**To: design. Subject: overhead gantry with an inverted robot arm**

Integrators who build palletizing cells want an overhead gantry that carries a six-axis arm hanging upside down, so that the floor stays free for conveyors and pallets. Each buyer fits the machine to one customer's hall. We expect to build 40 a year. It is a middle-priced product: buyers compare prices, but they pay for stiffness and uptime.

**Work**
- Payload 20 kg, gripper included, carried with the tool pointing down.
- Flange heights from 0.8 to 1.8 m over a strip 4.4 m long and 2 m wide.
- Picks at 1.2 m height from conveyors up to 1.7 m to either side of the arm's line of travel.
- A 2 m move along the machine, loaded, in 3 s at most.
- Positions are taught once, so the overhead running line may sink by no more than 2 mm at mid-span under the moving weight.
- Two shifts a day in a dry hall, without daily greasing.

**Site**
- Fixed structure within 7 by 2.8 m on the floor and 4.8 m high.
- Each long side open for at least 4.5 m at floor level.
- Concrete floors, up to 5 mm out of level between supports.
- Pieces travel on a trailer 2.45 m wide inside, and the hall crane lifts 2 t.

**Connections**
- The customer's gripper has an ISO 9409-1-50-4-M6 face and needs 6 bar air, 24 V and signals at the arm.
- Supply 400 V three-phase, 5 kW. The control cabinet stands apart and must unplug from the machine.

**Safety**
- Nothing may drop or drift when power fails.
- If a running part of the main travel fails, what it carries must stay up.

Processes and suppliers are open.

## Design

**How much travel, and how much arm**

I start with the reach. The arm's base face hangs 3,424 mm above the floor and J2 lies 580 mm below it, at 2,844 mm. The lower arm is 970 mm long and J3 to J5 is 1,112 mm, so the wrist centre reaches 2,082 mm from J2. With the flange pointing down at 0.8 m, the wrist is 1,939 mm below J2. That leaves √(2,082² − 1,939²) = 758 mm sideways, or 858 mm from J1 with its 100 mm offset. A fixed arm therefore covers a circle of only 1.7 m, and the machine needs a track.

A track alone isn't enough. At 1.2 m height the arm reaches 1,502 mm from J1, and the conveyors need 1,700. A longer arm would have to be 2,220 mm from J2 to the wrist. I estimate 70 kg for the lower arm, 37 kg for elbow and forearm and 5 kg for the wrist. Stretched level, J2 then holds 9.81 × (20×2.19 + 5×2.08 + 37×1.27 + 70×0.45) = 1,300 N m of its rated 1,380. The longer arm would use up that margin. I add a short cross slide instead, with 900 mm between its buffers and 760 mm in use. A lifting mast loses too, since the arm covers the height range by itself.

**A portal that goes on a trailer**

Four columns stand 5,700 by 1,840 mm apart. One welded portal couldn't travel, so I bolt a welded top frame onto the column heads. Over its cap plates the frame is 6,100 by 2,240 mm, and I estimate 1.4 t. Foot flanges stand on anchored sole plates, with M16 jack screws for levelling. After 5 mm of lift the M20 bolts still engage 65 − 38 − 5 = 22 mm.

Everything here is S235 tube, plate, flat bar and angle, sawn or cut, drilled in jigs and welded. At 40 a year that needs only simple jigs, and an integrator can order another length. Columns and end beams are 260 mm square tube with 6 mm walls. Two of the columns are spliced from two lengths.

Stiffness sizes the track beams. About 955 kg moves on them. With the saddle and the stretched arm out to one side, one beam carries about 478 + 312 kg m / 1.18 m = 740 kg. A 260 by 140 mm tube with 10 mm walls then sags 7,270 × 5,440³ / (48 × 210,000 × 6.26×10⁷) = 1.9 mm if its ends turn freely, and a quarter of that if they are clamped. With 6 mm walls the free case is 2.8 mm. A lighter spine and five rows of ties join the beams.

**Running on a welded frame**

Profile rails over 5.2 m would need seats that are straight and parallel to hundredths. I use hardened flat rails, 150 by 20 mm, on pads that are ground in one set-up after welding. Each of four milled C45 blocks has three sealed 62 mm cam followers: above, below and beside the rail. Eccentric collars set their play on the finished frame. A catch hook on each block reaches 34 mm over the rail with 3 mm of air. The cross slide needs only 1,600 mm of rail, and there size 30 profile rails are worth their ground seats.

Rack and pinion drives both slides; a belt loop for the track would be over 10 m long and stretch at every start. The track's 16:1 servo actuator gives 4.7 × 16 / 0.0405 = 1,860 N, or 1.7 kN after losses. That accelerates 955 kg at 1.8 m/s², and 2 m takes 2/1.25 + 1.25/1.8 = 2.3 s. The cross drive gives 2.4 kN for about 437 kg, which is ample.

**The arm, joint by joint**

J1 carries no weight about its own axis. Its 2 kW motor drives through a 4:1 spur stage and a hollow 36.75:1 cycloidal reducer, for 1,120 N m. The stretched arm tilts its bearings with about 1,430 N m, and they are rated for 3,920. J2 has the same motor on 170:1. J3 needs 9.81 × (20×1.22 + 5×1.11 + 37×0.30) = 400 N m and has 500. J4 is a 2:1 spur stage and a hollow 50:1 strain wave unit, rated at 88 N m, which holds 20 kg at 0.45 m from the forearm's axis. J5 and J6 have 80:1 units rated at 44 N m, which hold 20 kg at 0.22 m. J5's motor lies back in the fork and drives by belt.

Base, turret, shoulder and lower arm are sand-cast ductile iron, for stiffness close to J1 and J2. Beyond J3 I change to cast A356, because each kilogram at the wrist costs J2 20 N m. Sand patterns pay at this volume and dies don't. The castings get draft and milling stock, and their bearing seats are finished together where they must line up. Round housings are turned from aluminium bar or thick-walled tube. The two wrist covers are sintered PA12.

Reducers, motors, rollers, rails and chains are bought. All eight motors have spring brakes and absolute encoders.

**Cables, assembly and service**

The cabinet plugs into a panel on one column. The leads rise inside that column, run along a tray and pass through one energy chain to the carriage; those for the saddle and arm go on through a second. The arm's harness goes down a 50 mm tube through J1, gripped at its fixed end so that it twists over the tube's length. A conduit carries the leads of J3 to J6 and of the gripper on to the elbow, where the gripper's air, 24 V and signals come out. The cross chain bends the 21 mm arm cable at 138 mm, 6.6 times its diameter, so that cable must be rated for it.

On site the feet are anchored, the columns levelled and the top frame lowered on. Rails, racks and roller blocks follow, then the carriage. The cross slide is built on the floor and bolted up from below, and the finished arm is bolted to its saddle. Two 4 mm holes across each arm joint take a setting pin or gauge for mastering.

**Check against the brief**

- Payload 20 kg: met by calculation. At the conveyors the wrist is 1,700 − 380 − 100 = 1,220 mm from J2, which holds at most 9.81 × (25×1.22 + 37×1.04 + 70×0.45) = 986 N m of 1,380. Stretched level, only 6% is left on estimated masses, so the parts must be weighed first. With the wrist level, the load's centre must stay within about 110 mm of the flange.
- Strip and heights: met. The worst corner at 0.8 m needs 766 mm from J1 and has 858. The flange can't go below 0.66 m, so pallets on the floor need a long gripper.
- Conveyors at 1.7 m: met, 1.88 m.
- 2 m in 3 s: met by calculation. In the middle 2.5 m of travel it takes 2.3 s. Within 650 mm of the track's buffers a switch holds the speed to 500 mm/s, and the carriage works up to 160 mm from them. From the very end the first 490 mm take 0.28 + 421/500 = 1.12 s and the other 1,510 mm take 0.42 + 711/1,250 + 0.69 = 1.68 s, together 2.8 s. That is at the rated 1.7 kN; at 3 kN, below the drive's 4.5 kN peak, it takes 2.5 s. At 250 mm/s near the buffers it would be about 4 s. The higher speed needs longer limit cams: the brake alone stops the carriage from 500 mm/s in 0.5 × 52 + 500² / (2 × 1,840) = 94 mm, and they begin 150 mm before the buffers.
- Sag of 2 mm: met by calculation at 1.9 mm with free ends, and less as they are welded to the end beams; twist of the beams is still to be tested.
- Two shifts without daily greasing: to be tested. J1 and the cross guides have automatic feeds, but the racks are greased by hand, at intervals that I still have to set.
- Structure: met, 6.3 by 2.44 m and 4.3 m high.
- Open sides: met, 5.1 m between floor plates.
- Floor level: open. The bolts keep 22 mm of thread at 5 mm of lift, but steel shims must fill the gap before they are tightened, and these aren't in the model yet.
- Trailer and crane: met, 2.24 m wide and about 1.4 t for the heaviest lift.
- Gripper face and services: met. The hose and lead from elbow to gripper are the customer's.
- 400 V, separate cabinet: met. 5 kW: to be tested, since the motors' ratings add up to 9.9 kW. The controller caps what the eight drivers draw together at 4.7 kW, which leaves 0.3 kW for itself and the 24 V supplies, and may slow moves of several joints at once. I check this setting when the first machine is switched on.
- Power failure: to be tested. Every motor has a brake, and J2's must hold 1,300 / 170 = 7.6 N m, which the motor's data sheet has to confirm. The buyer's gripper must keep its grip without power.
- Failed roller: held at rest by the hooks, with 7,300 × 40 / (12.7 × 45² / 6) = 68 MPa in a finger of S235. The blow after the 3 mm drop must be worked out before release. The hooks don't cover the three M12 screws that hold each block. With a beam's whole 740 kg on one block, and the prying of its rollers, those hold 7.3 × (1 + 43/25) = 20 kN together, and one alone has a proof load of 82 kN.
- Price: not costed; I need quotes before release. The groups add up to about 4.2 t, above the 3.7 t I had budgeted. The track beams' walls are part of that, and 4.2 t is the mass I state for planning the foundations.

design.py (build123d, millimetres) builds the pieces and their assembly, and ends with product, the parts list, where each made piece names the folder of its shop programs. Its other words: bodies: what moves as one, the first standing still; joins: how the copies of a body hold; joints: a tree, each at 0 in the pose drawn; stops: copies that meet at the end of a range; couples: gears, screws, belts and cables; cables: drawn only; order: each copy with the way it comes from, and how far; show: about six seconds of the product at work; stands: false if it is held, hung or bolted down; mounted: what a wall, door or bench holds; yearly: how many are made in a year; spec: the ratings, loads, sizes and flows of such a product; drives: what moves each axis; tools: tool points with their payload. Part 1 of 6:

FILE: design.py
"""Four-column overhead gantry with a cross slide and an inverted six-axis arm."""

import functools
import math
from bisect import bisect
from collections import defaultdict
from itertools import accumulate, cycle
from typing import NamedTuple

from build123d import *


# ---------------------------------------------------------------- stock and standard sizes
T5, T6, T13, T16, T19, T25, T38 = 4.76, 6.35, 12.7, 15.88, 19.05, 25.4, 38.1  # stock plates
WALL, LIGHT_WALL, TRACK_WALL, TUBE_R = 6, 4, 10, 12  # walls of the tubes
PITCH = {3: 0.5, 4: 0.7, 5: 0.8, 6: 1, 8: 1.25, 10: 1.5, 12: 1.75, 16: 2, 20: 2.5}
CLEAR = {3: 3.4, 4: 4.5, 5: 5.5, 6: 6.6, 8: 9, 10: 11, 12: 13.5, 16: 18, 20: 22}
HEAD = {3: 5.5, 4: 7, 5: 8.5, 6: 10, 8: 13, 10: 16, 12: 18, 16: 24}  # ISO 4762
SINK = {3: 6.5, 4: 8, 5: 10, 6: 11, 8: 15, 10: 18, 12: 20, 16: 26}
HEXAGON = {8: (13, 5.3, 6.8), 10: (16, 6.4, 8.4), 12: (18, 7.5, 10.8), 16: (24, 10, 14.8), 20: (30, 12.5, 18)}  # flats, head, nut
PLAY = 0.06  # off the diameter of every pilot

# ---------------------------------------------------------------- portal
TOP, COLUMN, COLUMN_X, COLUMN_Y = 4300, 260, 920, 2850
FLOOR_PLATE, ANCHOR_PITCH = 600, 250
FLANGE, FLANGE_PITCH, JACK_OFFSET = 400, 165, 55
FOOT_Z = T19 + 2 * T38
BEAM_Z = TOP - COLUMN
HEAD_Z = BEAM_Z - 2 * T19
GUSSET_OFFSET, BEAM_GUSSET_OFFSET, GUSSET_FOOT, GUSSET_TIP = 105, 55, 65, 12
FOOT_GUSSET_H, CAP_GUSSET_H, BEAM_GUSSET_H, CORNER_GUSSET = 665, 125, 175, 110
CORNER_GUSSET_Z = (4165, 4270)
SPLICE_Z, SPLICE_W, SPLICE_H, SPLICE_CORNER = 3480, 226, 266, 45
END_BEAM_L = 2 * COLUMN_X + COLUMN - 2 * T6
PANEL_Z, PANEL_W, PANEL_H, PANEL_WAY, PANEL_PITCH = 1050, 140, 460, 80, 110  # connector panel on the inner side of the far right column
TRUNK_X, TRUNK_Z, TRUNK_HOLE = 860, 3885, 70  # where the cables leave that column

# ---------------------------------------------------------------- track
TRACK_X, TRACK_GAUGE, TRACK_W = -110, 450, 140  # its middle; from there to each beam
TRACK_L = 2 * COLUMN_Y - COLUMN
SPINE_W, SPINE_H, TIE_PITCH = 120, 200, 1150
TIE_L = TRACK_GAUGE - (TRACK_W + SPINE_W) / 2
PAD_T, PAD_L, RAIL_PAD_U, RACK_PAD_U = 17.5, 5200, (440, 555), (385, 555)  # their edges, from the middle of the track
RAIL_W, RAIL_T, RAIL_EDGE, RAIL_SCREW_U, RAIL_PITCH, RAIL_DOWEL_X = 150, 20, 600, (470, 535), 200, (-1260, 100, 1260)
RAIL_TOP = BEAM_Z - PAD_T
RAIL_L = PAD_L / 2
RACK_MODULE, RACK_TEETH, RACK_SIDE, RACK_SCREW, RACK_PITCH, RACK_COUNT = 3, 125, 30, 15.5, 200, 4
RACK_L = RACK_TEETH * math.pi * RACK_MODULE
TRACK_TEETH, CROSS_TEETH = 27, 20
TRACK_STROKE, BUFFER_D, BUFFER_L, BUFFER_X, BUFFER_PLATE_W, BUFFER_PLATE_H = 1910, 60, 75, 45, 160, 225  # from the middle to the buffers
SENSOR_NOSE, SENSOR_THREAD, SENSOR_TAIL = 55, 20, 40
# The slow cams begin 650 mm before the buffers: from full speed the brake alone needs 490. The limit cams begin 150 mm before them: from 500 mm/s it needs 94.
SLOW_ZONE, LIMIT_ZONE, CAM_OVERRUN, CAM_W, CAM_H, SLOW_Z, LIMIT_Z = 650, 150, 50, 28, 20, 290, 235
TRAY_X, TRAY_W, TRAY_Z, TRAY_ANGLE, TRAY_L, STRAP_Y = 765, 250, 3840, 90, 5340, (-2480, -800, 800, 2480)
TRAY_SCREW_X, TRAY_SCREW_Y = 80, 2652

# ---------------------------------------------------------------- carriage: u across the track, v along it
CARRIAGE_Y, CARRIAGE_Z, CARRIAGE_L, CARRIAGE_W = 270, 3890, 1360, 760
STRIKER_L, STRIKER_H = 170, 70
BUFFER_Y = TRACK_STROKE + CARRIAGE_W / 2 + T13 + BUFFER_L
ROLLER_D, ROLLER_B, ROLLER_STUD, ROLLER_STUD_L, ROLLER_GAP = 62, 29, 24, 49.5, 0.04  # KRE62 cam followers
ROLLER_COLLAR, ECCENTRIC, ROLLER_WALL, NUT_ROOM, NOTCH_H = 28, 1, 25, 56, 40  # turning a follower sets it 1 mm either way
BLOCK_T, BLOCK_L, BLOCK_H, BLOCK_V, BLOCK_TOWER, BLOCK_SCREW_PITCH = 50, 170, 210, 290, 100, 60
BLOCK_U = RAIL_EDGE + ROLLER_D / 2 + ROLLER_GAP
RAIL_MID = RAIL_TOP - RAIL_T / 2 - CARRIAGE_Z
LEDGE = RAIL_MID - 15
POST_U, POST_V, POST_A, POST_B = 420, 255, 180, 120
POST_PAD_L, POST_PAD_W, POST_BOLT_U, POST_BOLT_V, POST_GUSSET_U = 270, 240, 113, 95, 80
DRIVE_U, DRIVE_V, RISER_W, RISER_H, SHELF_L, SHELF_W = 340, -612, 80, 60, 440, 420
SHELF_U, SHELF_V = 330, -510
DRIVE_PLATE_L, DRIVE_PLATE_W, ADJUSTER, ADJUSTER_GAP = 240, 200, 25, 15
RACK_U = DRIVE_U + RACK_MODULE * TRACK_TEETH / 2  # pitch line
MAST_U, MAST_V, MAST, MAST_H = 640, -50, 60, 275
CHAIN_W, CHAIN_H, CHAIN_LINK, CHAIN_BEND_Y, CHAIN_END_V = 200, 50, 66, -1310, -120
BOX_U, BOX_V, BOX_L, BOX_W, BOX_H = 200, 250, 130, 90, 60  # junction box of the switches
BUNDLE_U, BUNDLE_V = 320, 75  # the clamp of the cables that cross the carriage

# ---------------------------------------------------------------- cross slide
CROSS_TOP, CROSS_V, CROSS_W, CROSS_H, CROSS_L = 3730, 240, 100, 200, 1660
POST_L = CARRIAGE_Z - T25 - CROSS_TOP - 2 * T16
CROSS_TIE_W, CROSS_TIE_H, CROSS_TIES = 40, 80, ((797, -40), (410, -85), (-797, -40))
CROSS_PAD_W, CROSS_PAD_T, CROSS_PAD_EDGE, CROSS_RAIL_L = 120, 12, 169, 1600
GUIDE_W, GUIDE_H, GUIDE_PITCH, GUIDE_STACK, RUNNER_W, RUNNER_L, RUNNER_U = 28, 26, 80, 42, 90, 98, 275  # size 30 profile rail
END_PLATE_H, END_PLATE_TOP, END_SCREW_Z, STOP_BOLT_L = 310, 10, (-30, -135), 120
SADDLE_U, SADDLE_L, SADDLE_W, SADDLE_SHELF, CROSS_STROKE = 210, 680, 640, 175, 450
RUNNER_PAD_L, RUNNER_PAD_W, RUNNER_PAD_T = 90, 96, 15  # they leave 31 mm under the rails for the cables
LUG_U, LUG, LUG_Z = 730, 50, -211
SADDLE_DROP = CROSS_H + CROSS_PAD_T + GUIDE_STACK + RUNNER_PAD_T
CROSS_DRIVE_U, CROSS_DRIVE_V, SPACER_U, SPACER_H = -265, -133, 58, 73  # cross drive
CROSS_RACK_U = -800
SMALL_CHAIN_W, SMALL_CHAIN_H, SMALL_CHAIN_LINK, SMALL_CHAIN_V = 90, 35, 45, 425
SMALL_CHAIN_FIXED_U, SMALL_CHAIN_BEND_U, SMALL_CHAIN_END_U = -240, 420, -60
CROSSING_U, CROSSING_V = -160, (290, 195)  # the clamps that hold the cables down on both sides of the rail
OILER_U, OILER_V, ARM_PAD_D, ARM_PAD_T = -280, -440, 150, 12


# ---------------------------------------------------------------- cables of the two chains
class Lead(NamedTuple):
    d: float
    lane: float  # across the chains and clamps
    exit: tuple  # in the grommet of the column


ARM_POWER, ARM_SIGNAL, AIR = Lead(21, 14.5, (-14, -8)), Lead(16, -6, (-8, 15)), Lead(8, 31, (19, -6))
CROSS_POWER, CROSS_ENCODER = Lead(10, -21, (9, 16)), Lead(7, -31.5, (-3, -24))
TRACK_POWER, TRACK_ENCODER = Lead(12, -43, (8, -17)), Lead(7, -54.5, (-22, 12))
SWITCHES, BONDING = Lead(8, 41, (8, 0)), Lead(5, 49.5, (19, 6))
SADDLE_LEADS = (ARM_POWER, ARM_SIGNAL, AIR, CROSS_POWER, CROSS_ENCODER)

# ---------------------------------------------------------------- arm: links and pose
J2_REACH, J2_HEIGHT, LINK_L, J4_OFFSET, FOREARM_L = 100, 580, 970, 70, 1110
J1_POSE, J2_POSE, J3_POSE, J5_POSE = -13, -27, 153, -126
BASE_SIDE, BASE_T, BASE_BOLT, BASE_DOWEL, BASE_TOP, BASE_CEILING = 380, 22, 170, 140, 172, 146
BASE_BOSS_R, BASE_BOSS_Z, BASE_RIB_X, J1_STOP_Z = 153, 30, 182, (48, 135)
HATCH_L, HATCH_H, HATCH_Z, HATCH_RIM = 144, 80, 88, 16  # service opening at the back of the base
J1_FACE, TURRET_R, TURRET_TOP, J1_MOTOR_ANGLE, EAR_R = 168, 170, 320, 150, 88
J1_MODULE, J1_WHEEL_TEETH, J1_PINION_TEETH, J1_WHEEL_Z = 2, 96, 24, 260
J1_CENTRES = J1_MODULE * (J1_WHEEL_TEETH + J1_PINION_TEETH) / 2
STUD_ANGLE, CUP_ANGLE, STUD_Z = -48, 135, 272
J2_FACE, J2_MOTOR_Z, J2_RIM_Z, J3_FACE, J3_MOTOR_Z, J3_RIM_Z = -100, 190, -66, -125, 0, -105
HUB_GAP, SHOULDER_CAP_Z, ELBOW_CAP_Z, ELBOW_SPLIT, ELBOW_WALL, LINK_WALL = 3, -255, -232, 97, 6, 7
NOSE_X, GEAR_CASE_T, FORK_X = 345, 33, 775
J4_MODULE, J4_WHEEL_TEETH, J4_PINION_TEETH = 1, 64, 32
J4_CENTRES = J4_MODULE * (J4_WHEEL_TEETH + J4_PINION_TEETH) / 2
FORK_TOP, FORK_BOTTOM, FORK_GAP, FORK_THROAT, BELT_CENTRES, BELT_Z = 66, -60, 48, 120, 170, 77
J5_MOTOR_X = FOREARM_L - BELT_CENTRES
WRIST_HALF, WRIST_FRONT, ADAPTER_T, TOOL_T = 45, 39, 15, 20
PULLEY_TEETH, PULLEY_R, PULLEY_W = 24, 18.5, 14  # 5M belt, 460 long
BOARD_L, BOARD_W, BOARD_T, BOARD_HOLES, BOARD_HOLE_D = 130, 72, 1.6, (120, 62), 3.2
BRAKE_PITCH, BRAKE_PLUG_Y, SUPPLY_PLUG, RELEASE_PLUG, BACKUP_PLUG = 17, 27, (-48, -29), (-25, -29), (60, -4)
CELL_HOLDER, HOLDER_PEGS, HOLDER_PEG_D = (51, -25), ((-2.75, -6), (-49.23, 6)), 2.64  # Keystone 2460: its plus pin, and its pegs from there

# Sections of the sculpted links: x, then y0 to y1 across, z0 to z1 along the draw, fullness, parting.
NECK_ROWS = [(-264, -125, 68, -100, 120, 2.6, 0), (-235, -120, 70, -94, 119, 2.7, 0), (-190, -108, 84, -72, 115, 3, 0),
             (-110, -96, 112, -60, 112, 3.2, 0), (-60, -92, 104, -56, 108, 3.2, 0), (-10, -80, 80, -50, 100, 3, 0)]
LINK_ROWS = [(20, 122, 236, -100, 104, 3.4, 0), (110, 128, 258, -96, 118, 3.6, 0), (220, 158, 300, -80, 118, 3.8, 0),
             (400, 186, 322, -66, 112, 4, 0), (620, 182, 310, -58, 98, 4, 0), (800, 150, 272, -64, 84, 3.8, 0),
             (900, 132, 236, -70, 76, 3.4, 0), (965, 126, 220, -66, 68, 3.2, 0)]
ELBOW_ROWS = [(-200, -88, 116, -98, 206, 3.8, 0), (-130, -95, 142, -102, 226, 4.2, 0), (-20, -95, 170, -102, 222, 4.2, 0),
              (60, -95, 158, -102, 184, 3.6, 0), (150, -95, 106, -97, 104, 2.6, 0), (210, -94, 94, -94, 94, 2, 0),
              (NOSE_X + 6, -90, 90, -90, 90, 2, 0)]
ELBOW_END = dict(start=(36, "flat"))
FORK_ROWS = [(FORK_X - 8, -56, 56, -56, 56, 2, 0), (805, -54, 54, -56, 57, 2.1, 0), (880, -43, 43, -70, 90, 3.6, 0),
             (950, -43, 43, -79, 100, 4.4, 0), (1030, -48, 48, -84, 101, 4.6, 0), (1100, -57, 57, -84, 101, 4.6, 0),
             (FOREARM_L + 58, -58, 58, -84, 101, 4.6, 0)]
FORK_END = dict(end=(58, "z"))
WRIST_ROWS = [(-84, -47, 47, -47, 47, 3.4, 0), (-40, -52, 52, -48, 48, 4, 0), (10, -54, 54, -48, 48, 4, 0), (WRIST_FRONT + 4, -48, 48, -47, 47, 3, 0)]
WRIST_END = dict(start=(20, "flat"))


# ---------------------------------------------------------------- bought drives, by catalogue sizes
class Servo(NamedTuple):
    side: float
    body: float
    cap: float
    flange: float
    pilot: float
    spigot: float
    circle: float
    screw: int
    shaft: float
    reach: float
    key: float
    grams: float
    name: str


class Cycloid(NamedTuple):
    flange: float
    body: float
    carrier: float
    bore: float
    front: float
    back: float
    length: float
    case_screws: tuple  # count, circle, size
    carrier_screws: tuple
    grams: float
    name: str


class Planetary(NamedTuple):
    flange: float
    flange_t: float
    body: float
    length: float
    adapter: float
    pilot: float
    circle: float
    screw: int
    shaft: float
    reach: float
    key: float
    motor: Servo | None  # None if it is built in
    grams: float
    name: str


SERVO_130 = Servo(130, 218, 40, 14, 110, 6, 145, 8, 22, 55, 6, 12500, "AC servo motor 130 frame 400 V 2 kW 9.55 Nm with 24 V brake and absolute encoder")
SERVO_80 = Servo(80, 150, 28, 8, 70, 3, 90, 6, 19, 35, 6, 4100, "AC servo motor 80 frame 400 V 1.2 kW 4 Nm with 24 V brake and absolute encoder")
SERVO_60 = Servo(60, 90, 20, 7, 50, 3, 70, 4, 14, 25, 5, 1500, "AC servo motor 60 frame 400 V 400 W 1.27 Nm with 24 V brake and absolute encoder")
J1_UNIT = Cycloid(250, 207, 170, 71, 32, 54, 72, (10, 233, 10), (9, 137, 12), 19500, "hollow cycloidal reducer size 120 1176 Nm 36.75:1, bearings for 3920 Nm of tilt and 7840 Nm at a stop")
J2_UNIT = Cycloid(238, 202, 180, 36, 36, 60, 95, (16, 220, 8), (12, 150, 12), 22000, "cycloidal reducer 1600 Nm 170:1")
J3_UNIT = Cycloid(165, 135, 118, 26, 32, 50, 68, (12, 150, 6), (9, 96, 10), 7300, "cycloidal reducer 500 Nm 164:1")
TRACK_BOX = Planetary(185, 14, 135, 226, 176, 130, 162, 10, 40, 90, 12, None, 19000,
                      "planetary servo actuator size 140 16:1 400 V 2.3 kW 4.7 Nm with 24 V brake and absolute encoder")
CROSS_BOX = Planetary(90, 10, 82, 120, 82, 70, 100, 6, 22, 59, 6, SERVO_80, 5400, "right-angle planetary gearbox size 90 20:1")
MOTOR_RINGS = {130: (3, 4, 2.3), 80: (1.5, 2, 1.2), 60: (1.5, 2, 1.2)}  # cord of the O-ring round a motor's spigot; width and depth of its recess
J4_UNIT_D, J4_CASE_L, J4_UNIT_L, J4_SPIGOT, J4_INPUT_D = 142, 30, 50, 90, 40  # strain wave unit size 32
WAVE_FLANGE, WAVE_BODY, WAVE_HUB, WAVE_SEAT, WAVE_L, WAVE_CIRCLE, WAVE_HUB_CIRCLES = 90, 74, 62, 23, 31, 82, (32, 44)  # size 20
J1_SEAT = J1_FACE + J1_UNIT.back
TUBE_X = NOSE_X + GEAR_CASE_T + J4_UNIT_L
J5_FACE = FORK_TOP - WAVE_SEAT


# ================================================================ helpers: places
def ring(count, circle, start=0.0, step=None):
    """Points on a bolt circle."""
    turns = [math.radians(start + k * (step or 360 / count)) for k in range(count)]
    return [(circle / 2 * math.cos(t), circle / 2 * math.sin(t)) for t in turns]


def corners(a, b, x=0.0, y=0.0):
    return [(x + i * a, y + j * b) for i in (-1, 1) for j in (-1, 1)]


def square_of_eight(pitch):
    return [(i * pitch, j * pitch) for i in (-1, 0, 1) for j in (-1, 0, 1) if i or j]


def row(count, pitch, middle=0.0):
    return [middle + (k - (count - 1) / 2) * pitch for k in range(count)]


FLIP = Rot(180, 0, 0)
ALONG_X = Rot(0, 90, 0)


def facing(origin, way, x_dir=None):
    """A place whose z points along way."""
    return Plane(origin=origin, z_dir=way, x_dir=x_dir).location


def above(points, z, frame=Pos()):
    """Places on a face that looks up."""
    return [frame * Pos(x, y, z) for x, y in points]


def below(points, z, frame=Pos()):
    """Places on a face that looks down."""
    return [frame * Pos(x, y, z) * FLIP for x, y in points]


def radial(angle, r, z):
    return Rot(0, 0, angle) * Pos(r, 0, z) * ALONG_X


def point(place, *at):
    return [round(v, 4) for v in (place * Pos(*at)).position]


def way(place, *direction):
    return [round(v, 7) for v in (place * Pos(*(direction or (0, 0, 1)))).position - place.position]


# ================================================================ helpers: holes and profiles
class Bore(NamedTuple):
    """A hole that enters at a place and runs against its z."""
    at: Location
    kind: str  # drill, flat, cone, ream or tap
    d: float
    depth: float
    pitch: float = 0

    @property
    def drilled(self):
        """Diameter and full depth of the drill that makes it."""
        if self.kind == "tap":
            return round(self.d - self.pitch + 0.001, 1), self.depth + 2 * self.pitch
        if self.kind == "cone":
            return CLEAR[int(self.d / 2.24)], self.depth
        return self.d - (0.2 if self.d <= 13 else 0.5) * (self.kind == "ream"), self.depth


def drilled(d, depth, places):
    return [Bore(at, "drill", d, depth) for at in places]


def passing(size, thickness, places):
    return drilled(CLEAR[size], thickness + 1, places)


def spotted(d, depth, places):
    return [Bore(at, "flat", d, depth) for at in places]


def sunk(size, sink, thickness, places):
    return spotted(SINK[size], sink, places) + passing(size, thickness, places)


def countersunk(rim, thickness, places):
    return [Bore(at, "cone", rim, thickness + 1) for at in places]


def reamed(d, depth, places):
    return [Bore(at, "ream", d, depth) for at in places]


def tapped(size, depth, places, pitch=None):
    return [Bore(at, "tap", size, depth, pitch or PITCH[size]) for at in places]


def tapped_through(size, thickness, places, pitch=None):
    return tapped(size, thickness + 2.5 * (pitch or PITCH[size]), places, pitch)


def mastering(place, depth=5):
    """One of the two holes across a joint that a setting pin or gauge lines up at its zero"""
    return reamed(4, depth, [place])


def hole_solid(hole):
    d, depth = hole.drilled
    tip = 0 if hole.kind == "flat" else d / 2 / math.tan(math.radians(59))
    steps = [(hole.d / 2, -hole.depth), (d / 2, -hole.depth)] if d != hole.d else []
    if hole.kind == "cone":
        steps = [(d / 2, (d - hole.d) / 2)]
    outline = [(0, 0), (hole.d / 2, 0), *steps, (d / 2, -depth), (0, -depth - tip)]
    return Solid.revolve(Face(Wire.make_polygon([(r, 0, z) for r, z in outline])), 360, Axis.Z).moved(hole.at)


def drill(holes):
    """Cuts the holes from the part that is being built."""
    for kinds in (("flat",), ("drill", "cone", "ream", "tap")):
        if tools := [hole_solid(h) for h in holes if h.kind in kinds]:
            add(tools, mode=Mode.SUBTRACT)


def outline(points, plane=Plane.XY):
    """A face through points; a third number rounds that corner."""
    with BuildSketch() as sketch:
        with BuildLine():
            Polyline(*[p[:2] for p in points], close=True)
        make_face()
        for p in points:
            if len(p) > 2:
                fillet(sketch.vertices().sort_by_distance((*p[:2], 0))[0], p[2])
    face = sketch.sketch.face()
    return plane * (face if face.normal_at().Z > 0 else -face)


def half_section(outer, inner=None):
    """The section of a turned piece about z, from its outside and its bore, both as (radius, z) with z rising."""
    return outline([*outer, *(inner or [(0, outer[0][1]), (0, outer[-1][1])])[::-1]], Plane.XZ)


def spun(outer, inner=None, at=Pos()):
    """A solid of revolution, to be added to or cut from a part."""
    return Solid.revolve(half_section(outer, inner), 360, Axis.Z).moved(at)


def drafted(shape, face, pull):
    """Cuts off what lies beyond a plane, leaving a ridge on the parting that gives the face its draft."""
    with BuildPart() as part:
        add(shape)
        for side in (-1, 1):
            split(bisect_by=Plane(face.origin, z_dir=face.z_dir + Vector(pull) * 0.025 * side), keep=Keep.BOTTOM)
    return part.part


def rod(d, z0, z1, edge=0.0):
    """The profile of a cylinder; a positive edge chamfers a shaft, a negative one a bore."""
    r, e = d / 2, abs(edge)
    return [(r - edge, z0), (r, z0 + e), (r, z1 - e), (r - edge, z1)] if edge else [(r, z0), (r, z1)]


def tube(w, h, length, wall=WALL, holes=()):
    """Rectangular tube along z."""
    with BuildPart() as part:
        with BuildSketch():
            RectangleRounded(w, h, 2 * wall)
            RectangleRounded(w - 2 * wall, h - 2 * wall, wall, mode=Mode.SUBTRACT)
        extrude(amount=length)
        drill(holes)
    return part.part


def vent(h, z=50, wall=WALL):
    """Lets the air out of a tube that welding closes"""
    return drilled(5, wall + 1, [facing((0, -h / 2, z), (0, -1, 0))])


def bar(w, h, length, holes=()):
    """Flat bar along x, centred, lying on z = 0."""
    with BuildPart() as part:
        with BuildSketch():
            Rectangle(length, w)
        extrude(amount=h)
        drill(holes)
    return part.part


def angle_bar(length, holes):
    """Equal angle along z, centred, its heel on the axis."""
    with BuildPart() as part:
        extrude(outline([(0, 0), (TRAY_ANGLE, 0), (TRAY_ANGLE, WALL), (WALL, WALL), (WALL, TRAY_ANGLE), (0, TRAY_ANGLE)]), length / 2, both=True)
        drill(holes)
    return part.part


def plate(length, width, thickness, holes=(), corner=8, window=0):
    """A rectangular plate, with a round window in its middle."""
    with BuildPart() as part:
        with BuildSketch():
            RectangleRounded(length, width, corner)
            if window:
                Circle(window / 2, mode=Mode.SUBTRACT)
        extrude(amount=thickness)
        drill(holes)
    return part.part


def gusset(foot, height):
    """A stiffener with its square corner at the origin."""
    with BuildPart() as part:
        extrude(outline([(0, 0), (foot, 0), (foot, GUSSET_TIP), (GUSSET_TIP, height), (0, height)]), T13)
    return part.part


def turned(outer, inner=None, holes=()):
    with BuildPart() as part:
        revolve(half_section(outer, inner), Axis.Z)
        drill(holes)
    return part.part


def motor_seat(s, floor, face):
    """The bore for a motor's spigot, with the recess for its O-ring."""
    r, (_, width, depth) = s.pilot / 2, MOTOR_RINGS[s.side]
    return [(r, floor), (r, face - depth - 0.3), (r + 0.3, face - depth), (r + width, face - depth), (r + width, face)]


def key_top(d, key):
    """From the axis to the floor of a hub's keyway, DIN 6885."""
    return d / 2 + {4: 1.8, 5: 2.3, 6: 2.8, 12: 3.3}[key]


def key_solid(d, key, z0, z1, play=0.0):
    """A keyway toward +x; with play, the key that fits it."""
    return Solid.make_box(key_top(d, key) - 4 * play, key - play, z1 - z0, Plane((0, -(key - play) / 2, z0)))


def backlash(module):
    return 0.06 * module


def gear_face(module, teeth):
    """Involute teeth of 20 degrees, the first on +x."""
    pitch_r = module * teeth / 2
    base_r, tip_r, root_r = pitch_r * math.cos(math.radians(20)), pitch_r + module, pitch_r - 1.25 * module
    involute = lambda r: math.tan(a := math.acos(min(base_r / r, 1))) - a
    half = lambda r: (math.pi * module - 2 * backlash(module)) / (4 * pitch_r) + involute(pitch_r) - involute(r)
    start_r = max(base_r, root_r)
    edges = []
    for k in range(teeth):
        at = lambda r, a: Vector(r * math.cos(a + k * math.tau / teeth), r * math.sin(a + k * math.tau / teeth))
        for side in (-1, 1):
            edges.append(Edge.make_three_point_arc(*(at(r, side * half(r)) for r in (start_r, pitch_r, tip_r))))
            if start_r > root_r:
                edges.append(Edge.make_line(at(root_r, side * half(start_r)), at(start_r, side * half(start_r))))
        edges.append(Edge.make_three_point_arc(*(at(tip_r, a * half(tip_r)) for a in (-1, 0, 1))))
        edges.append(Edge.make_three_point_arc(*(at(root_r, a) for a in (half(start_r), math.pi / teeth, math.tau / teeth - half(start_r)))))
    return Face(Wire(edges))


class Gear(NamedTuple):
    """Teeth from z = 0 to width, on a turned blank."""
    module: float
    teeth: int
    width: float
    hub: list
    bore: float
    key: float = 0
    holes: list = ()

    @property
    def length(self):
        return self.hub[-1][1] if self.hub else self.width


def gear(g):
    with BuildPart() as part:
        extrude(gear_face(g.module, g.teeth), g.width, dir=(0, 0, 1))
        if g.hub:
            revolve(half_section(g.hub), Axis.Z)
        revolve(half_section(rod(g.bore, 0, g.length, -0.5)), Axis.Z, mode=Mode.SUBTRACT)
        if g.key:
            add(key_solid(g.bore, g.key, 0, g.length), mode=Mode.SUBTRACT)
        drill(g.holes)
    return part.part


# ================================================================ helpers: lofted bodies
def section(x, y0, y1, z0, z1, n, mid, slope, side):
    """The outline across X at x: y0 to y1 wide at height mid, z0 to z1 high. n: 2 an ellipse, 3 full, 6 nearly square; (above, below) if they differ. Both halves lean in from mid by slope, the draft."""
    y, half, edges = (y0 + y1) / 2, (y1 - y0) / 2, []
    for high, power in zip((z1 - mid, z0 - mid), n if isinstance(n, tuple) else (n, n)):
        if abs(high) < 1e-6:
            edges.append(Edge.make_line((x, y1, mid), (x, y0, mid)))
            continue
        lean = min(slope * abs(high), 0.6 * half)
        turns = [k * math.pi / 400 for k in range(401)]
        rise = [abs(math.sin(t)) ** (2 / power) if 0 < k < 400 else 0 for k, t in enumerate(turns)]
        fine = [Vector(x, y + (half - lean * r) * math.copysign(abs(math.cos(t)) ** (2 / power), math.cos(t)), mid + high * r) for t, r in zip(turns, rise)]
        run = [0, *accumulate((b - a).length for a, b in zip(fine, fine[1:]))]
        spots = [(bisect(run, s := run[-1] * k / 12) - 1, s) for k in range(1, 12)]
        points = [fine[0], *(fine[i] + (fine[i + 1] - fine[i]) * ((s - run[i]) / (run[i + 1] - run[i])) for i, s in spots), fine[-1]]
        ways = [Vector(0, -lean, way * high).normalized() * (run[-1] / 12) for way in (1, -1)]
        edges.append(Edge.make_spline(points, ways, parameters=list(range(13)), scale=False))
    return Wire([edges[side < 0], Edge.make_line((x, y0, mid), (x, y1, mid))] if side else edges)


def rounded(s, depth, how):
    """Rows that close the end s over depth: a "dome", a barrel about "y" or "z" (which narrows at its tip, for draft), or "flat" with an edge of that radius."""
    x, y0, y1, z0, z1, n, mid = s
    y, out = (y0 + y1) / 2, []
    for f in (0.12, 0.2, 0.3, 0.4, 0.5, 0.6, 0.7, 0.8, 0.87, 0.93, 0.97, 0.99, 1):
        fy, fz = {"dome": (f, f), "y": (1, f), "z": (f, 1 - (1 - f) ** 4 * 1.3), "flat": (1, 1)}[how]
        edge = abs(depth) * (1 - f) * (how == "flat")
        out.append((x + depth * (1 - math.sqrt(1 - f * f)), y + (y0 - y) * fy + edge, y + (y1 - y) * fy - edge, mid + (z0 - mid) * fz + edge, mid + (z1 - mid) * fz - edge, n, mid))
    return out


def even(rows):
    """Rows at even steps, on curves that pass through the given ones and never overshoot them: a loft through uneven sections bulges."""
    flat = [(*r[:5], *(r[5] if isinstance(r[5], tuple) else (r[5], r[5])), r[6]) for r in rows]
    steps = [math.hypot(b[0] - a[0], max(abs(v - u) for u, v in zip(a[1:5], b[1:5]))) for a, b in zip(flat, flat[1:])]
    rates = [[(v - u) / h for u, v in zip(a, b)] for a, b, h in zip(flat, flat[1:], steps)]
    slopes = [rates[0], *([2 * p * q / (p + q) if p * q > 0 else 0 for p, q in zip(a, b)] for a, b in zip(rates, rates[1:])), rates[-1]]
    out, count = [], min(max(round(sum(steps) / 15), 20), 40)
    for i in range(count):
        s, k = i * sum(steps) / (count - 1), 0
        while k < len(steps) - 1 and s > steps[k]:
            s, k = s - steps[k], k + 1
        t, h = s / steps[k], steps[k]
        r = [(1 + 2 * t) * (1 - t) ** 2 * a + t * (1 - t) ** 2 * h * p + t * t * (3 - 2 * t) * b + t * t * (t - 1) * h * q for a, b, p, q in zip(flat[k], flat[k + 1], slopes[k], slopes[k + 1])]
        out.append((*r[:5], (r[5], r[6]), r[7]))
    return out


def laid(rows, wall, start, end, past):
    rows = [(*r[:5], r[5] if len(r) > 5 else 2.5, r[6] if len(r) > 6 else (r[3] + r[4]) / 2) for r in rows]
    if wall:
        slope = lambda k, i: (rows[min(k + 1, len(rows) - 1)][i] - rows[max(k - 1, 0)][i]) / (rows[min(k + 1, len(rows) - 1)][0] - rows[max(k - 1, 0)][0])
        rows = [(r[0], *(r[i] + wall * math.hypot(1, slope(k, i)) * (1 if i % 2 else -1) for i in range(1, 5)), *r[5:]) for k, r in enumerate(rows)]
    for way, how in ((1, start), (-1, end)):
        first, rest = (rows[0], rows[1:]) if way > 0 else (rows[-1], rows[-2::-1])
        first = (first[0] + way * (wall if how else -past * bool(wall)), *first[1:])
        rows = ((rounded(first, way * max(how[0] - wall, 1), how[1]) if how else [first]) + rest)[::way]
    return even(rows)


def body(rows, wall=0.0, start=None, end=None, side=0, past=1.0, draft=1.5, at=Plane.XY):
    """A smooth solid along X through rows (x, y0, y1, z0, z1, n, mid); n and mid may be left off; mid = z0 (a flat bottom) is for solid bodies with square or dome ends only.
    start, end: (depth, "dome", "y", "z" or "flat") closes that end inside the first or last x, round or with an edge radius, and the next row lies further in than depth; None cuts it square and leaves it open.
    With wall: the room inside, which runs past an open end. side: 1 or -1 gives only what lies above or below mid; a room then reaches 1 past it, so that a half shell is the one less the other. at: where X, Y and Z lie."""
    rows = [(*r[:6], r[6] - side * bool(wall)) for r in laid(rows, wall, start, end, past)]
    near = [(rows[max(k - 1, 0)], rows[min(k + 1, len(rows) - 1)]) for k in range(len(rows))]
    steep = [min(math.hypot(1, max(abs(b[1] - a[1]), abs(b[2] - a[2])) / (b[0] - a[0])), 4) for a, b in near]
    return Solid.make_loft([at * section(*r, math.tan(math.radians(draft)) * s, side) for r, s in zip(rows, steep)])


# ================================================================ connectors and cable clamps
# The heavy-duty connectors are size 10B: a cut-out of 35 x 60 and four M4 on 32 x 83.
HOOD_W, HOOD_L, HOOD_Z, HOOD_TOP, HOOD_FLANGE, HOOD_CUTOUT, HOOD_POINTS, HOOD_X = 43, 73, 28, 122, 4, (35, 60), corners(16, 41.5), (-30, 30)
LATCH_Z, LATCH_L = 38, 36


def make_heavy_socket():
    """The bulkhead housing with its insert; its locking levers are drawn as two catches"""
    w = HOOD_W / 2
    with BuildPart() as part:
        with BuildSketch():
            RectangleRounded(HOOD_W, HOOD_L + 20, 4)
        extrude(amount=HOOD_FLANGE)
        with BuildSketch():
            RectangleRounded(HOOD_W, HOOD_L, 4)
        extrude(amount=HOOD_Z)
        with BuildSketch():
            RectangleRounded(HOOD_CUTOUT[0] - 2, HOOD_CUTOUT[1] - 3, 3)
        extrude(amount=-12)
        latch = [(w - 1, 8), (w + 1.6, 8), (w + 1.6, LATCH_Z + 3), (w + 0.4, LATCH_Z + 3), (w - 0.6, LATCH_Z), (w + 0.4, LATCH_Z), (w + 0.4, 12), (w - 1, 12)]
        for side in (-1, 1):
            extrude(outline([(side * x, z) for x, z in latch], Plane.XZ), LATCH_L / 2, both=True)
        drill(passing(4, HOOD_FLANGE, above(HOOD_POINTS, HOOD_FLANGE)))
    return part.part


def latched(top):
    """What sits on a heavy socket, with the grooves for its catches."""
    with BuildPart() as part:
        with BuildSketch(Plane.XY.offset(HOOD_Z)):
            RectangleRounded(HOOD_W, HOOD_L, 4)
        extrude(amount=top - HOOD_Z)
        with Locations([(side * HOOD_W / 2, 0, LATCH_Z + 1.95) for side in (-1, 1)]):
            Box(2, LATCH_L + 2, 4, mode=Mode.SUBTRACT)
        chamfer(part.edges().group_by(Axis.Z)[-1], 2)
    return part.part


def make_heavy_lid():
    return latched(HOOD_Z + 18)


def make_heavy_plug(lead):
    with BuildPart() as part:
        add(latched(HOOD_TOP - 22))
        revolve(half_section(rod(lead.d + 14, HOOD_TOP - 24, HOOD_TOP, 2)), Axis.Z)
        drill(spotted(lead.d + 1, 60, [Pos(0, 0, HOOD_TOP)]))
    return part.part


def fitting(thread, flats, length, bore):
    """Screwed into a wall, with a hexagon on it."""
    with BuildPart() as part:
        revolve(half_section([(thread / 2, -8), (thread / 2, 0), (flats / 2 - 1, 0), (flats / 2 - 1, length)]), Axis.Z)
        with BuildSketch():
            RegularPolygon(flats / 2, 6, major_radius=False)
        extrude(amount=5)
        revolve(half_section(rod(bore, -8, length)), Axis.Z, mode=Mode.SUBTRACT)
    return part.part


def make_air_fitting():
    return fitting(12, 15, 18, AIR.d + 0.2)


def make_tool_socket():
    return fitting(16, 20, 14, 9)


CLAMP_L, CLAMP_W, CLAMP_H, CLAMP_POINTS = 104, 16, 24, [(-44, 0), (44, 0)]


def make_cable_clamp():
    """The cables pass along y; its two halves are drawn as one"""
    with BuildPart() as part:
        add(bar(CLAMP_W, CLAMP_H, CLAMP_L, passing(5, CLAMP_H, above(CLAMP_POINTS, CLAMP_H))))
        with BuildSketch(Plane.XZ):
            for lead in SADDLE_LEADS:
                with Locations((lead.lane, CLAMP_H / 2)):
                    Circle(lead.d / 2)
        extrude(amount=CLAMP_W, both=True, mode=Mode.SUBTRACT)
    return part.part


CLIP_W, CLIP_T, COUPLING_D, COUPLING_L, THIN_LEAD = 12, 1.5, 18, 70, 5
TURRET_LEADS, WRIST_LEADS, J6_LEADS = 22, 12, 2 * THIN_LEAD  # across the bundles that clips hold


def clip_eye(d):
    return Pos(0, 0, d / 2 + CLIP_T)


def clip_screw(d):
    return Pos(0, d / 2 + 9)


def make_cable_clip(d):
    """A P-clip; the cable passes along x."""
    with BuildPart() as part:
        with BuildSketch(Plane.YZ):
            with Locations((0, d / 2 + CLIP_T)):
                Circle(d / 2 + CLIP_T)
            Rectangle(d / 2 + 15, 2 * CLIP_T, align=Align.MIN)
            with Locations((0, d / 2 + CLIP_T)):
                Circle(d / 2, mode=Mode.SUBTRACT)
        extrude(amount=CLIP_W / 2, both=True)
        drill(passing(5, 2 * CLIP_T, [clip_screw(d) * Pos(0, 0, 2 * CLIP_T)]))
    return part.part


def make_lead_coupling():
    """Plug and socket, mated."""
    return turned(rod(COUPLING_D, -COUPLING_L / 2, COUPLING_L / 2, 2), holes=spotted(2 * THIN_LEAD + 1, 12, above([(0, 0)], COUPLING_L / 2) + below([(0, 0)], -COUPLING_L / 2)))


BUSH_L = 20


def cable_bush(seat, holes):
    """Drawn free, larger than its seat; holes are diameters and their places."""
    return turned(rod(seat + 0.4, 0, BUSH_L, 1), holes=[hole for d, at in holes for hole in drilled(d, BUSH_L + 1, above([at], BUSH_L))])


# ================================================================ columns
ANCHOR_POINTS, FLANGE_POINTS = square_of_eight(ANCHOR_PITCH), square_of_eight(FLANGE_PITCH)
JACK_POINTS = ring(4, 2 * math.hypot(FLANGE_PITCH, JACK_OFFSET), math.degrees(math.atan2(JACK_OFFSET, FLANGE_PITCH)))
CAP_POINTS = [p for p in FLANGE_POINTS if p[1]]
FLOOR_HOLES = passing(20, T19, above(ANCHOR_POINTS, T19))
SOLE_HOLES = tapped_through(20, T38, above(FLANGE_POINTS, T38))
FOOT_HOLES = passing(20, T38, above(FLANGE_POINTS, T38)) + tapped_through(16, T38, above(JACK_POINTS, T38))  # jack screws
CAP_HOLES = passing(20, T19, above(CAP_POINTS, T19))
PANEL = facing((-COLUMN / 2, 0, PANEL_Z - FOOT_Z), (-1, 0, 0), (0, -1, 0))
PANEL_POINTS = [(x, y) for x in row(2, PANEL_W - 30) for y in row(3, PANEL_H / 2 - 20)]
PANEL_WAYS = [(0, y) for y in row(4, PANEL_PITCH)]  # two for three round sockets each, two for the heavy ones
PANEL_HEAVY = above(PANEL_WAYS[:1:-1], T6)
*PANEL_ROUND, PANEL_AIR = [at for middle in PANEL_WAYS[1::-1] for at in above(ring(3, 50, 30), T6, Pos(*middle))]
PANEL_EARTH = Pos(*PANEL_WAYS[0]) * FLIP
PANEL_HOLES = (passing(6, T6, above(PANEL_POINTS, T6)) + tapped_through(4, T6, [p for at in PANEL_HEAVY for p in above(HOOD_POINTS, 0, at)])
               + tapped_through(25, T6, PANEL_ROUND, 1.5) + tapped_through(12, T6, [PANEL_AIR], 1.5) + tapped_through(6, T6, [PANEL_EARTH]))
TRUNK_PLACE, COLUMN_EARTH = (facing((x, -COLUMN / 2, TRUNK_Z - FOOT_Z), (0, -1, 0), (-1, 0, 0)) for x in (TRUNK_X - COLUMN_X, 20))
CABLE_COLUMN_HOLES = (drilled(PANEL_WAY, WALL + 1, above(PANEL_WAYS, 0, PANEL)) + tapped_through(6, WALL, above(PANEL_POINTS, 0, PANEL))
                      + drilled(TRUNK_HOLE, WALL + 1, [TRUNK_PLACE]) + tapped_through(6, WALL, [COLUMN_EARTH]))


def make_floor_plate():
    return plate(FLOOR_PLATE, FLOOR_PLATE, T19, FLOOR_HOLES)


def make_sole_plate():
    return plate(FLANGE, FLANGE, T38, SOLE_HOLES, window=280)


def make_foot_flange():
    return plate(FLANGE, FLANGE, T38, FOOT_HOLES, window=220)


def make_cap_plate():
    return plate(FLANGE, FLANGE, T19, CAP_HOLES, window=200)


def make_column():
    return tube(COLUMN, COLUMN, HEAD_Z - FOOT_Z)


def make_cable_column():
    return tube(COLUMN, COLUMN, HEAD_Z - FOOT_Z, holes=CABLE_COLUMN_HOLES)


def make_connector_panel():
    """It is wired in the hand, and then closes the four holes through which the cables enter the column."""
    with BuildPart() as part:
        with BuildSketch():
            RectangleRounded(PANEL_W, PANEL_H, 8)
            with Locations(*PANEL_WAYS[2:]):
                RectangleRounded(*HOOD_CUTOUT, 3, mode=Mode.SUBTRACT)
        extrude(amount=T6)
        drill(PANEL_HOLES)
    return part.part


def make_column_shaft():
    return tube(COLUMN, COLUMN, SPLICE_Z - FOOT_Z)


def make_column_extension():
    return tube(COLUMN, COLUMN, HEAD_Z - SPLICE_Z)


def make_splice_plate():
    with BuildPart() as part:
        with BuildSketch() as sketch:
            Rectangle(SPLICE_W, SPLICE_H)
            chamfer(sketch.vertices(), SPLICE_CORNER)
        extrude(amount=T6)
    return part.part


def make_foot_gusset():
    return gusset(GUSSET_FOOT, FOOT_GUSSET_H)


def make_small_gusset():
    return gusset(GUSSET_FOOT, CAP_GUSSET_H)


# ================================================================ top frame
TRACK_SIDE = TRACK_X + TRACK_GAUGE + TRACK_W / 2
END_BEAM_VENT, TRACK_VENT, SPINE_VENT = vent(COLUMN, COLUMN / 2), vent(TRACK_W, wall=TRACK_WALL), vent(SPINE_W)
RAIL_U = RAIL_EDGE - RAIL_W / 2
RAIL_PLACES = below([(x, RAIL_U - u) for u, xs in zip(RAIL_SCREW_U, (row(7, 2 * RAIL_PITCH), row(13, RAIL_PITCH))) for x in xs], 0)
RAIL_DOWELS = below([(x, RAIL_U - RAIL_SCREW_U[1]) for x in RAIL_DOWEL_X], 0)
RACK_PLACES = below([(x, -RACK_SCREW) for x in row(6, RACK_PITCH, RACK_L / 2)], 0)
RACK_DOWELS = below([(x, -RACK_SCREW) for x in row(2, 5.5 * RACK_PITCH, RACK_L / 2)], 0)
RAIL_SINK, RACK_SINK = 11, 9
RACK_HOLES = sunk(8, RACK_SINK, RACK_SIDE, RACK_PLACES) + reamed(8, RACK_SIDE + 2, RACK_DOWELS)
RAILS_ON_PAD = [Pos(x, TRACK_GAUGE - RAIL_U, -RAIL_T) for x in row(2, RAIL_L)]
RACKS_ON_PAD = [Pos(k * RACK_L - PAD_L / 2, TRACK_GAUGE - RACK_U, -RACK_SIDE) for k in range(RACK_COUNT)]


def through_to(pieces, places, grip):
    """Where the screws of pieces, entering at places, reach the next piece."""
    return [piece * at * Pos(0, 0, -grip) for piece in pieces for at in places]


def rack_seat_holes(racks, thickness):
    return tapped_through(8, thickness, through_to(racks, RACK_PLACES, RACK_SIDE)) + reamed(8, thickness + 2, through_to(racks, RACK_DOWELS, RACK_SIDE))


RAIL_PAD_HOLES = tapped_through(10, PAD_T, through_to(RAILS_ON_PAD, RAIL_PLACES, RAIL_T)) + reamed(10, PAD_T + 2, through_to(RAILS_ON_PAD, RAIL_DOWELS, RAIL_T))
RACK_PAD_HOLES = RAIL_PAD_HOLES + rack_seat_holes(RACKS_ON_PAD, PAD_T)
BUFFER_PAD_L, BUFFER_PAD_W, BUFFER_POINTS = 200, 170, corners(80, 45)
BUFFER_DROP = TOP - SPINE_H - 2 * T19 - (CARRIAGE_Z - T25 / 2)
BUFFER_STUDS = [(x, BUFFER_PLATE_H / 2 - BUFFER_DROP) for x in (-BUFFER_X, BUFFER_X)]
BUFFER_PAD_HOLES = tapped_through(12, T19, below(BUFFER_POINTS, 0))
BUFFER_FLANGE_HOLES = passing(12, T19, below(BUFFER_POINTS, 0))
BUFFER_PLATE_HOLES = passing(12, T19, above(BUFFER_STUDS, T19))
TRAY_HOLES = (passing(10, WALL, [facing((TRAY_W / 2 - TRAY_SCREW_X, WALL, z), (0, 1, 0)) for z in (-TRAY_SCREW_Y, TRAY_SCREW_Y)])
              + tapped_through(6, WALL, [facing((TRAY_W / 2 - TRAY_SCREW_X, WALL, 0), (0, 1, 0))]))
TRAY_BRACKET_HOLES = passing(10, WALL, [facing((TRACK_L / 2 - TRAY_SCREW_Y, WALL, z), (0, 1, 0)) for z in (-TRAY_SCREW_X, TRAY_SCREW_X)])


def make_end_beam():
    return tube(COLUMN, COLUMN, END_BEAM_L, holes=END_BEAM_VENT)


def make_beam_lid():
    return plate(COLUMN, COLUMN, T6, corner=TUBE_R)


def make_beam_gusset():
    return gusset(GUSSET_FOOT, BEAM_GUSSET_H)


def make_corner_gusset():
    return gusset(CORNER_GUSSET, CORNER_GUSSET)


def make_track_beam():
    return tube(COLUMN, TRACK_W, TRACK_L, TRACK_WALL, TRACK_VENT)


def make_spine():
    return tube(SPINE_H, SPINE_W, TRACK_L, holes=SPINE_VENT)


def make_track_tie():
    return tube(SPINE_H, SPINE_W, TIE_L, holes=SPINE_VENT)


def make_slow_cam():
    return bar(CAM_W, CAM_H, SLOW_ZONE + CAM_OVERRUN)


def make_limit_cam():
    return bar(CAM_W, CAM_H, LIMIT_ZONE + CAM_OVERRUN)


def track_pad(edges, holes):
    """Both pads are ground to one plane on the welded frame, and drilled and reamed in the same set-up."""
    with BuildPart() as part:
        with BuildSketch():
            with Locations((0, TRACK_GAUGE - sum(edges) / 2)):
                Rectangle(PAD_L, edges[1] - edges[0])
        extrude(amount=PAD_T)
        drill(holes)
    return part.part


def make_rail_pad():
    return track_pad(RAIL_PAD_U, RAIL_PAD_HOLES)


def make_rack_pad():
    return track_pad(RACK_PAD_U, RACK_PAD_HOLES)


def make_track_rail():
    return bar(RAIL_W, RAIL_T, RAIL_L, sunk(10, RAIL_SINK, RAIL_T, RAIL_PLACES) + reamed(10, RAIL_T + 2, RAIL_DOWELS))


def make_rack():
    """Pitch line on the x axis, teeth toward +y, half a gap at each end."""
    m, pitch, flank = RACK_MODULE, math.pi * RACK_MODULE, math.tan(math.radians(20))
    half = pitch / 4 - backlash(m) / 2
    tooth = [(-half - 1.25 * m * flank, -1.25 * m), (-half + m * flank, m), (half - m * flank, m), (half + 1.25 * m * flank, -1.25 * m)]
    teeth = [(x + (k + 0.5) * pitch, y) for k in range(RACK_TEETH) for x, y in tooth]
    with BuildPart() as part:
        extrude(outline([(0, m - RACK_SIDE), (0, -1.25 * m), *teeth, (RACK_L, -1.25 * m), (RACK_L, m - RACK_SIDE)]), RACK_SIDE)
        drill(RACK_HOLES)
    return part.part


def make_buffer_pad():
    return plate(BUFFER_PAD_L, BUFFER_PAD_W, T19, BUFFER_PAD_HOLES)


def make_buffer_flange():
    return plate(BUFFER_PAD_L, BUFFER_PAD_W, T19, BUFFER_FLANGE_HOLES)

def make_buffer_plate():
    return plate(BUFFER_PLATE_W, BUFFER_PLATE_H, T19, BUFFER_PLATE_HOLES)


def make_buffer_rib():
    return gusset(140, 205)


def make_buffer():
    return turned([(6, -36), (6, 0), (BUFFER_D / 2, 0), (BUFFER_D / 2, BUFFER_L - 8), (BUFFER_D / 2 - 8, BUFFER_L)])


def make_proximity_switch():
    """With the nut that locks it at its gap."""
    with BuildPart() as part:
        revolve(half_section([(8, -SENSOR_TAIL), (8, -SENSOR_THREAD), *rod(18, -SENSOR_THREAD, SENSOR_NOSE, 0.6)]), Axis.Z)
        with BuildSketch():
            RegularPolygon(12, 6, major_radius=False)
        extrude(amount=5)
    return part.part


def make_trunk_grommet():
    r = TRUNK_HOLE / 2
    return turned([(r + 1, -WALL - 2), (r + 2, -WALL), (r, -WALL), (r, 0), (r + 3, 0), (r + 3, 2)], rod(TRUNK_HOLE - 8, -WALL - 2, 2, -1))


def make_earth_stud():
    with BuildPart() as part:
        revolve(half_section([(3, -6), (3, 0), (6, 0), (6, 2), (3, 2), (3, 11)]), Axis.Z)
        with BuildSketch(Plane.XY.offset(2)):
            RegularPolygon(5, 6, major_radius=False)
        extrude(amount=6)
    return part.part


def make_tray_angle():
    return angle_bar(TRAY_L, TRAY_HOLES)


def make_tray_bracket():
    return angle_bar(TRAY_W, TRAY_BRACKET_HOLES)


def make_tray_strap():
    return bar(60, WALL, TRAY_W)


CHAIN_FOOT, CHAIN_SCREW = 5, 20  # thickness of a chain's end brackets; from its end to their screws


def energy_chain(width, height, link, radius, lower, upper, screws, fixed_below):
    """The bend about the origin, the two runs toward +x, z across the links. It is drawn in one piece"""
    side, inner, outer = height / 6, radius - height / 2, radius + height / 2
    length = lower + math.pi * radius + upper

    def along(s):
        turn = min(max((s - lower) / radius, 0), math.pi)
        run = lower - s if turn == 0 else max(s - lower - math.pi * radius, 0)
        return Pos(run, 0) * Rot(0, 0, -math.degrees(turn)) * Pos(0, -radius)

    count = round((length - 4 * CHAIN_SCREW) / link)
    joints = [2 * CHAIN_SCREW + k * (length - 4 * CHAIN_SCREW) / count for k in range(count + 1)]
    with BuildSketch() as band:
        with BuildLine():
            Polyline((0, -outer), (lower, -outer), (lower, -inner), (0, -inner))
            ThreePointArc((0, -inner), (-inner, 0), (0, inner))
            Polyline((0, inner), (upper, inner), (upper, outer), (0, outer))
            ThreePointArc((0, outer), (-outer, 0), (0, -outer))
        make_face()
        with Locations([along(s) * Pos(0, y) for s in joints for y in (-height / 2, height / 2)]):
            Rectangle(link / 5, link / 5, rotation=45, mode=Mode.SUBTRACT)
    with BuildPart() as part:
        extrude([Pos(0, 0, z) * band.face() for z in (-width / 2, width / 2 - side)], side, dir=(0, 0, 1))
        bars = [along((a + b) / 2) * Pos(0, y) for a, b in zip(joints, joints[1:]) for y in (3.5 - height / 2, height / 2 - 3.5)]
        with Locations(bars):
            Box(link / 2, 4, width - 2 * side)
        x, y = (lower - CHAIN_SCREW, CHAIN_FOOT - outer) if fixed_below else (upper - CHAIN_SCREW, inner + CHAIN_FOOT)
        with Locations((x + 4, y - CHAIN_FOOT / 2)):
            Box(2 * CHAIN_SCREW - 8, CHAIN_FOOT, width - 2 * side)
        drill(passing(6, CHAIN_FOOT, [facing((x, y, z), (0, 1, 0)) for z in (-screws, screws)]))
    return part.part


CHAIN_END_POINTS, CHAIN_END_GAP = [(-10, 12), (10, 12)], 0.2


def make_chain_end(height):
    """One of the two brackets at a chain's moving end, its foot turned outward."""
    with BuildPart() as part:
        extrude(outline([(0, 0), (20, 0), (20, CHAIN_FOOT), (4, CHAIN_FOOT), (4, height - 4), (0, height - 4)], Plane.YZ), CHAIN_SCREW, both=True)
        drill(passing(6, CHAIN_FOOT, above(CHAIN_END_POINTS, CHAIN_FOOT)))
    return part.part


def chain_ends(at, width):
    return [at * Rot(0, 0, angle) * Pos(0, width / 2 + CHAIN_END_GAP) for angle in (0, 180)]


CHAIN_R = (CARRIAGE_Z + MAST_H + T6 - TRAY_Z - WALL) / 2
SMALL_CHAIN_R, SMALL_CHAIN_SCREWS = (SADDLE_DROP + T6) / 2, 16


def make_track_chain():
    return energy_chain(CHAIN_W, CHAIN_H, CHAIN_LINK, CHAIN_R, CHAIN_SCREW - CHAIN_BEND_Y, CARRIAGE_Y + CHAIN_END_V - CHAIN_BEND_Y, TRAY_SCREW_X, True)


def make_cross_chain():
    return energy_chain(SMALL_CHAIN_W, SMALL_CHAIN_H, SMALL_CHAIN_LINK, SMALL_CHAIN_R, SMALL_CHAIN_BEND_U - SADDLE_U - SMALL_CHAIN_END_U,
                        SMALL_CHAIN_BEND_U - SMALL_CHAIN_FIXED_U, SMALL_CHAIN_SCREWS, False)


# ================================================================ carriage
BLOCK_PLACES = [Pos(u, v) * Rot(0, 0, 180 * (v > 0)) for u, v in corners(BLOCK_U, BLOCK_V)]
BLOCK_POINTS = [(0, y) for y in row(3, BLOCK_SCREW_PITCH)]
TOWER_Y = (BLOCK_TOWER - BLOCK_L) / 2
ROLLER_Z = [RAIL_MID + side * (RAIL_T / 2 + ROLLER_D / 2 + ROLLER_GAP) for side in (-1, 1)]
SIDE_ROLLER = Pos(0, BLOCK_TOWER / 2, LEDGE) * Rot(0, 0, -90)
HOOK_Z = (40, 130)
HOOK_PLACES = [facing((0, -BLOCK_L / 2, z), (0, -1, 0)) for z in HOOK_Z]
HOOK_HOLES = passing(8, T13, above([(0, z) for z in HOOK_Z], T13))
BOX_POINTS, BOX_LID_POINTS = corners(BOX_L / 2 - 30, BOX_W / 2 - 14), corners(BOX_L / 2 - 9, BOX_W / 2 - 9)
CARRIAGE_WINDOWS = [(-110, 0, 380, 460), (470, 0, 200, 300), (-470, 0, 200, 300), (220, -190, 110, 130)]
CARRIAGE_EARTH, CARRIAGE_CLAMP = Pos(420, 240), Pos(BUNDLE_U, BUNDLE_V) * Rot(0, 0, 90)
CARRIAGE_HOLES = (passing(12, T25, [at for block in BLOCK_PLACES for at in below(BLOCK_POINTS, 0, block)])
                  + tapped(5, 13, above(BOX_POINTS, T25, Pos(BOX_U, BOX_V)) + above(CLAMP_POINTS, T25, CARRIAGE_CLAMP)) + tapped(6, 10, [CARRIAGE_EARTH * Pos(0, 0, T25)]))
POST_POINTS, POST_VENT, MAST_VENT = corners(POST_BOLT_U, POST_BOLT_V), vent(POST_B), vent(MAST, wall=LIGHT_WALL)
POST_DOWEL = [(POST_BOLT_U, 0)]
POST_FLANGE_HOLES = tapped_through(12, T16, below(POST_POINTS, 0)) + reamed(12, T16 + 2, below(POST_DOWEL, 0))
POST_PAD_HOLES = passing(12, T16, above(POST_POINTS, T16)) + reamed(12, T16 + 2, above(POST_DOWEL, T16))
DRIVE_POINTS = corners(DRIVE_PLATE_L / 2 - 22, DRIVE_PLATE_W / 2 - 25)
PUSH_PULL_V = 22
SHELF_HOLES = tapped_through(12, T19, below(DRIVE_POINTS, 0, Pos(DRIVE_U - SHELF_U, DRIVE_V - SHELF_V)))
DRIVE_PLATE_HOLES = (drilled(16, T19 + 1, below(DRIVE_POINTS, 0))  # wide, to set the mesh
                     + tapped_through(TRACK_BOX.screw, T19, below(ring(4, TRACK_BOX.circle, 45), 0))
                     + tapped(8, 20, [facing((-DRIVE_PLATE_L / 2, PUSH_PULL_V, T19 / 2), (-1, 0, 0))]))
PULL_PLACE, PUSH_PLACE = (facing((x, ADJUSTER / 2, ADJUSTER - T19 / 2), (0, 1, 0)) for x in (PUSH_PULL_V, -PUSH_PULL_V))
ADJUSTER_HOLES = passing(8, ADJUSTER, [PULL_PLACE]) + tapped_through(8, ADJUSTER, [PUSH_PLACE])
CHAIN_U = TRAY_X - TRACK_X
TRACK_CHAIN_ENDS = chain_ends(Pos(CHAIN_U, CHAIN_END_V - CHAIN_SCREW) * Rot(0, 0, 90), CHAIN_W)
CHAIN_ARM_HOLES = tapped_through(6, T6, [p for at in TRACK_CHAIN_ENDS for p in above(CHAIN_END_POINTS, T6, at)])
TRACK_PINION = Gear(RACK_MODULE, TRACK_TEETH, 30, rod(58, 30, 58), TRACK_BOX.shaft, TRACK_BOX.key)
CROSS_PINION = Gear(RACK_MODULE, CROSS_TEETH, 30, rod(40, 30, 40), CROSS_BOX.shaft, CROSS_BOX.key)


def make_carriage_plate():
    with BuildPart() as part:
        with BuildSketch():
            RectangleRounded(CARRIAGE_L, CARRIAGE_W, 10)
            for u, v, length, width in CARRIAGE_WINDOWS:
                with Locations((u, v)):
                    RectangleRounded(length, width, 50, mode=Mode.SUBTRACT)
        extrude(amount=T25)
        drill(CARRIAGE_HOLES)
    return part.part


NOTCH_Y, NOTCH_TOP, STEP_Y = 20, LEDGE - ROLLER_WALL, BLOCK_TOWER - BLOCK_L / 2 - 9  # the notch takes the side roller's nut
BLOCK_OUTLINE = [(-BLOCK_L / 2, 0), (BLOCK_L / 2, 0), (BLOCK_L / 2, NOTCH_TOP - NOTCH_H), (NOTCH_Y, NOTCH_TOP - NOTCH_H, 9), (NOTCH_Y, NOTCH_TOP, 9), (BLOCK_L / 2, NOTCH_TOP),
                 (BLOCK_L / 2, LEDGE), (STEP_Y, LEDGE, 9), (STEP_Y, BLOCK_H, 6), (-BLOCK_L / 2, BLOCK_H, 6)]


def roller_places(side):
    """The two that run over and under the rail, each with its collar half way through its travel."""
    return [facing((side * BLOCK_T / 2, TOWER_Y, z), (side, 0, 0), (0, 1, 0)) for z in ROLLER_Z]
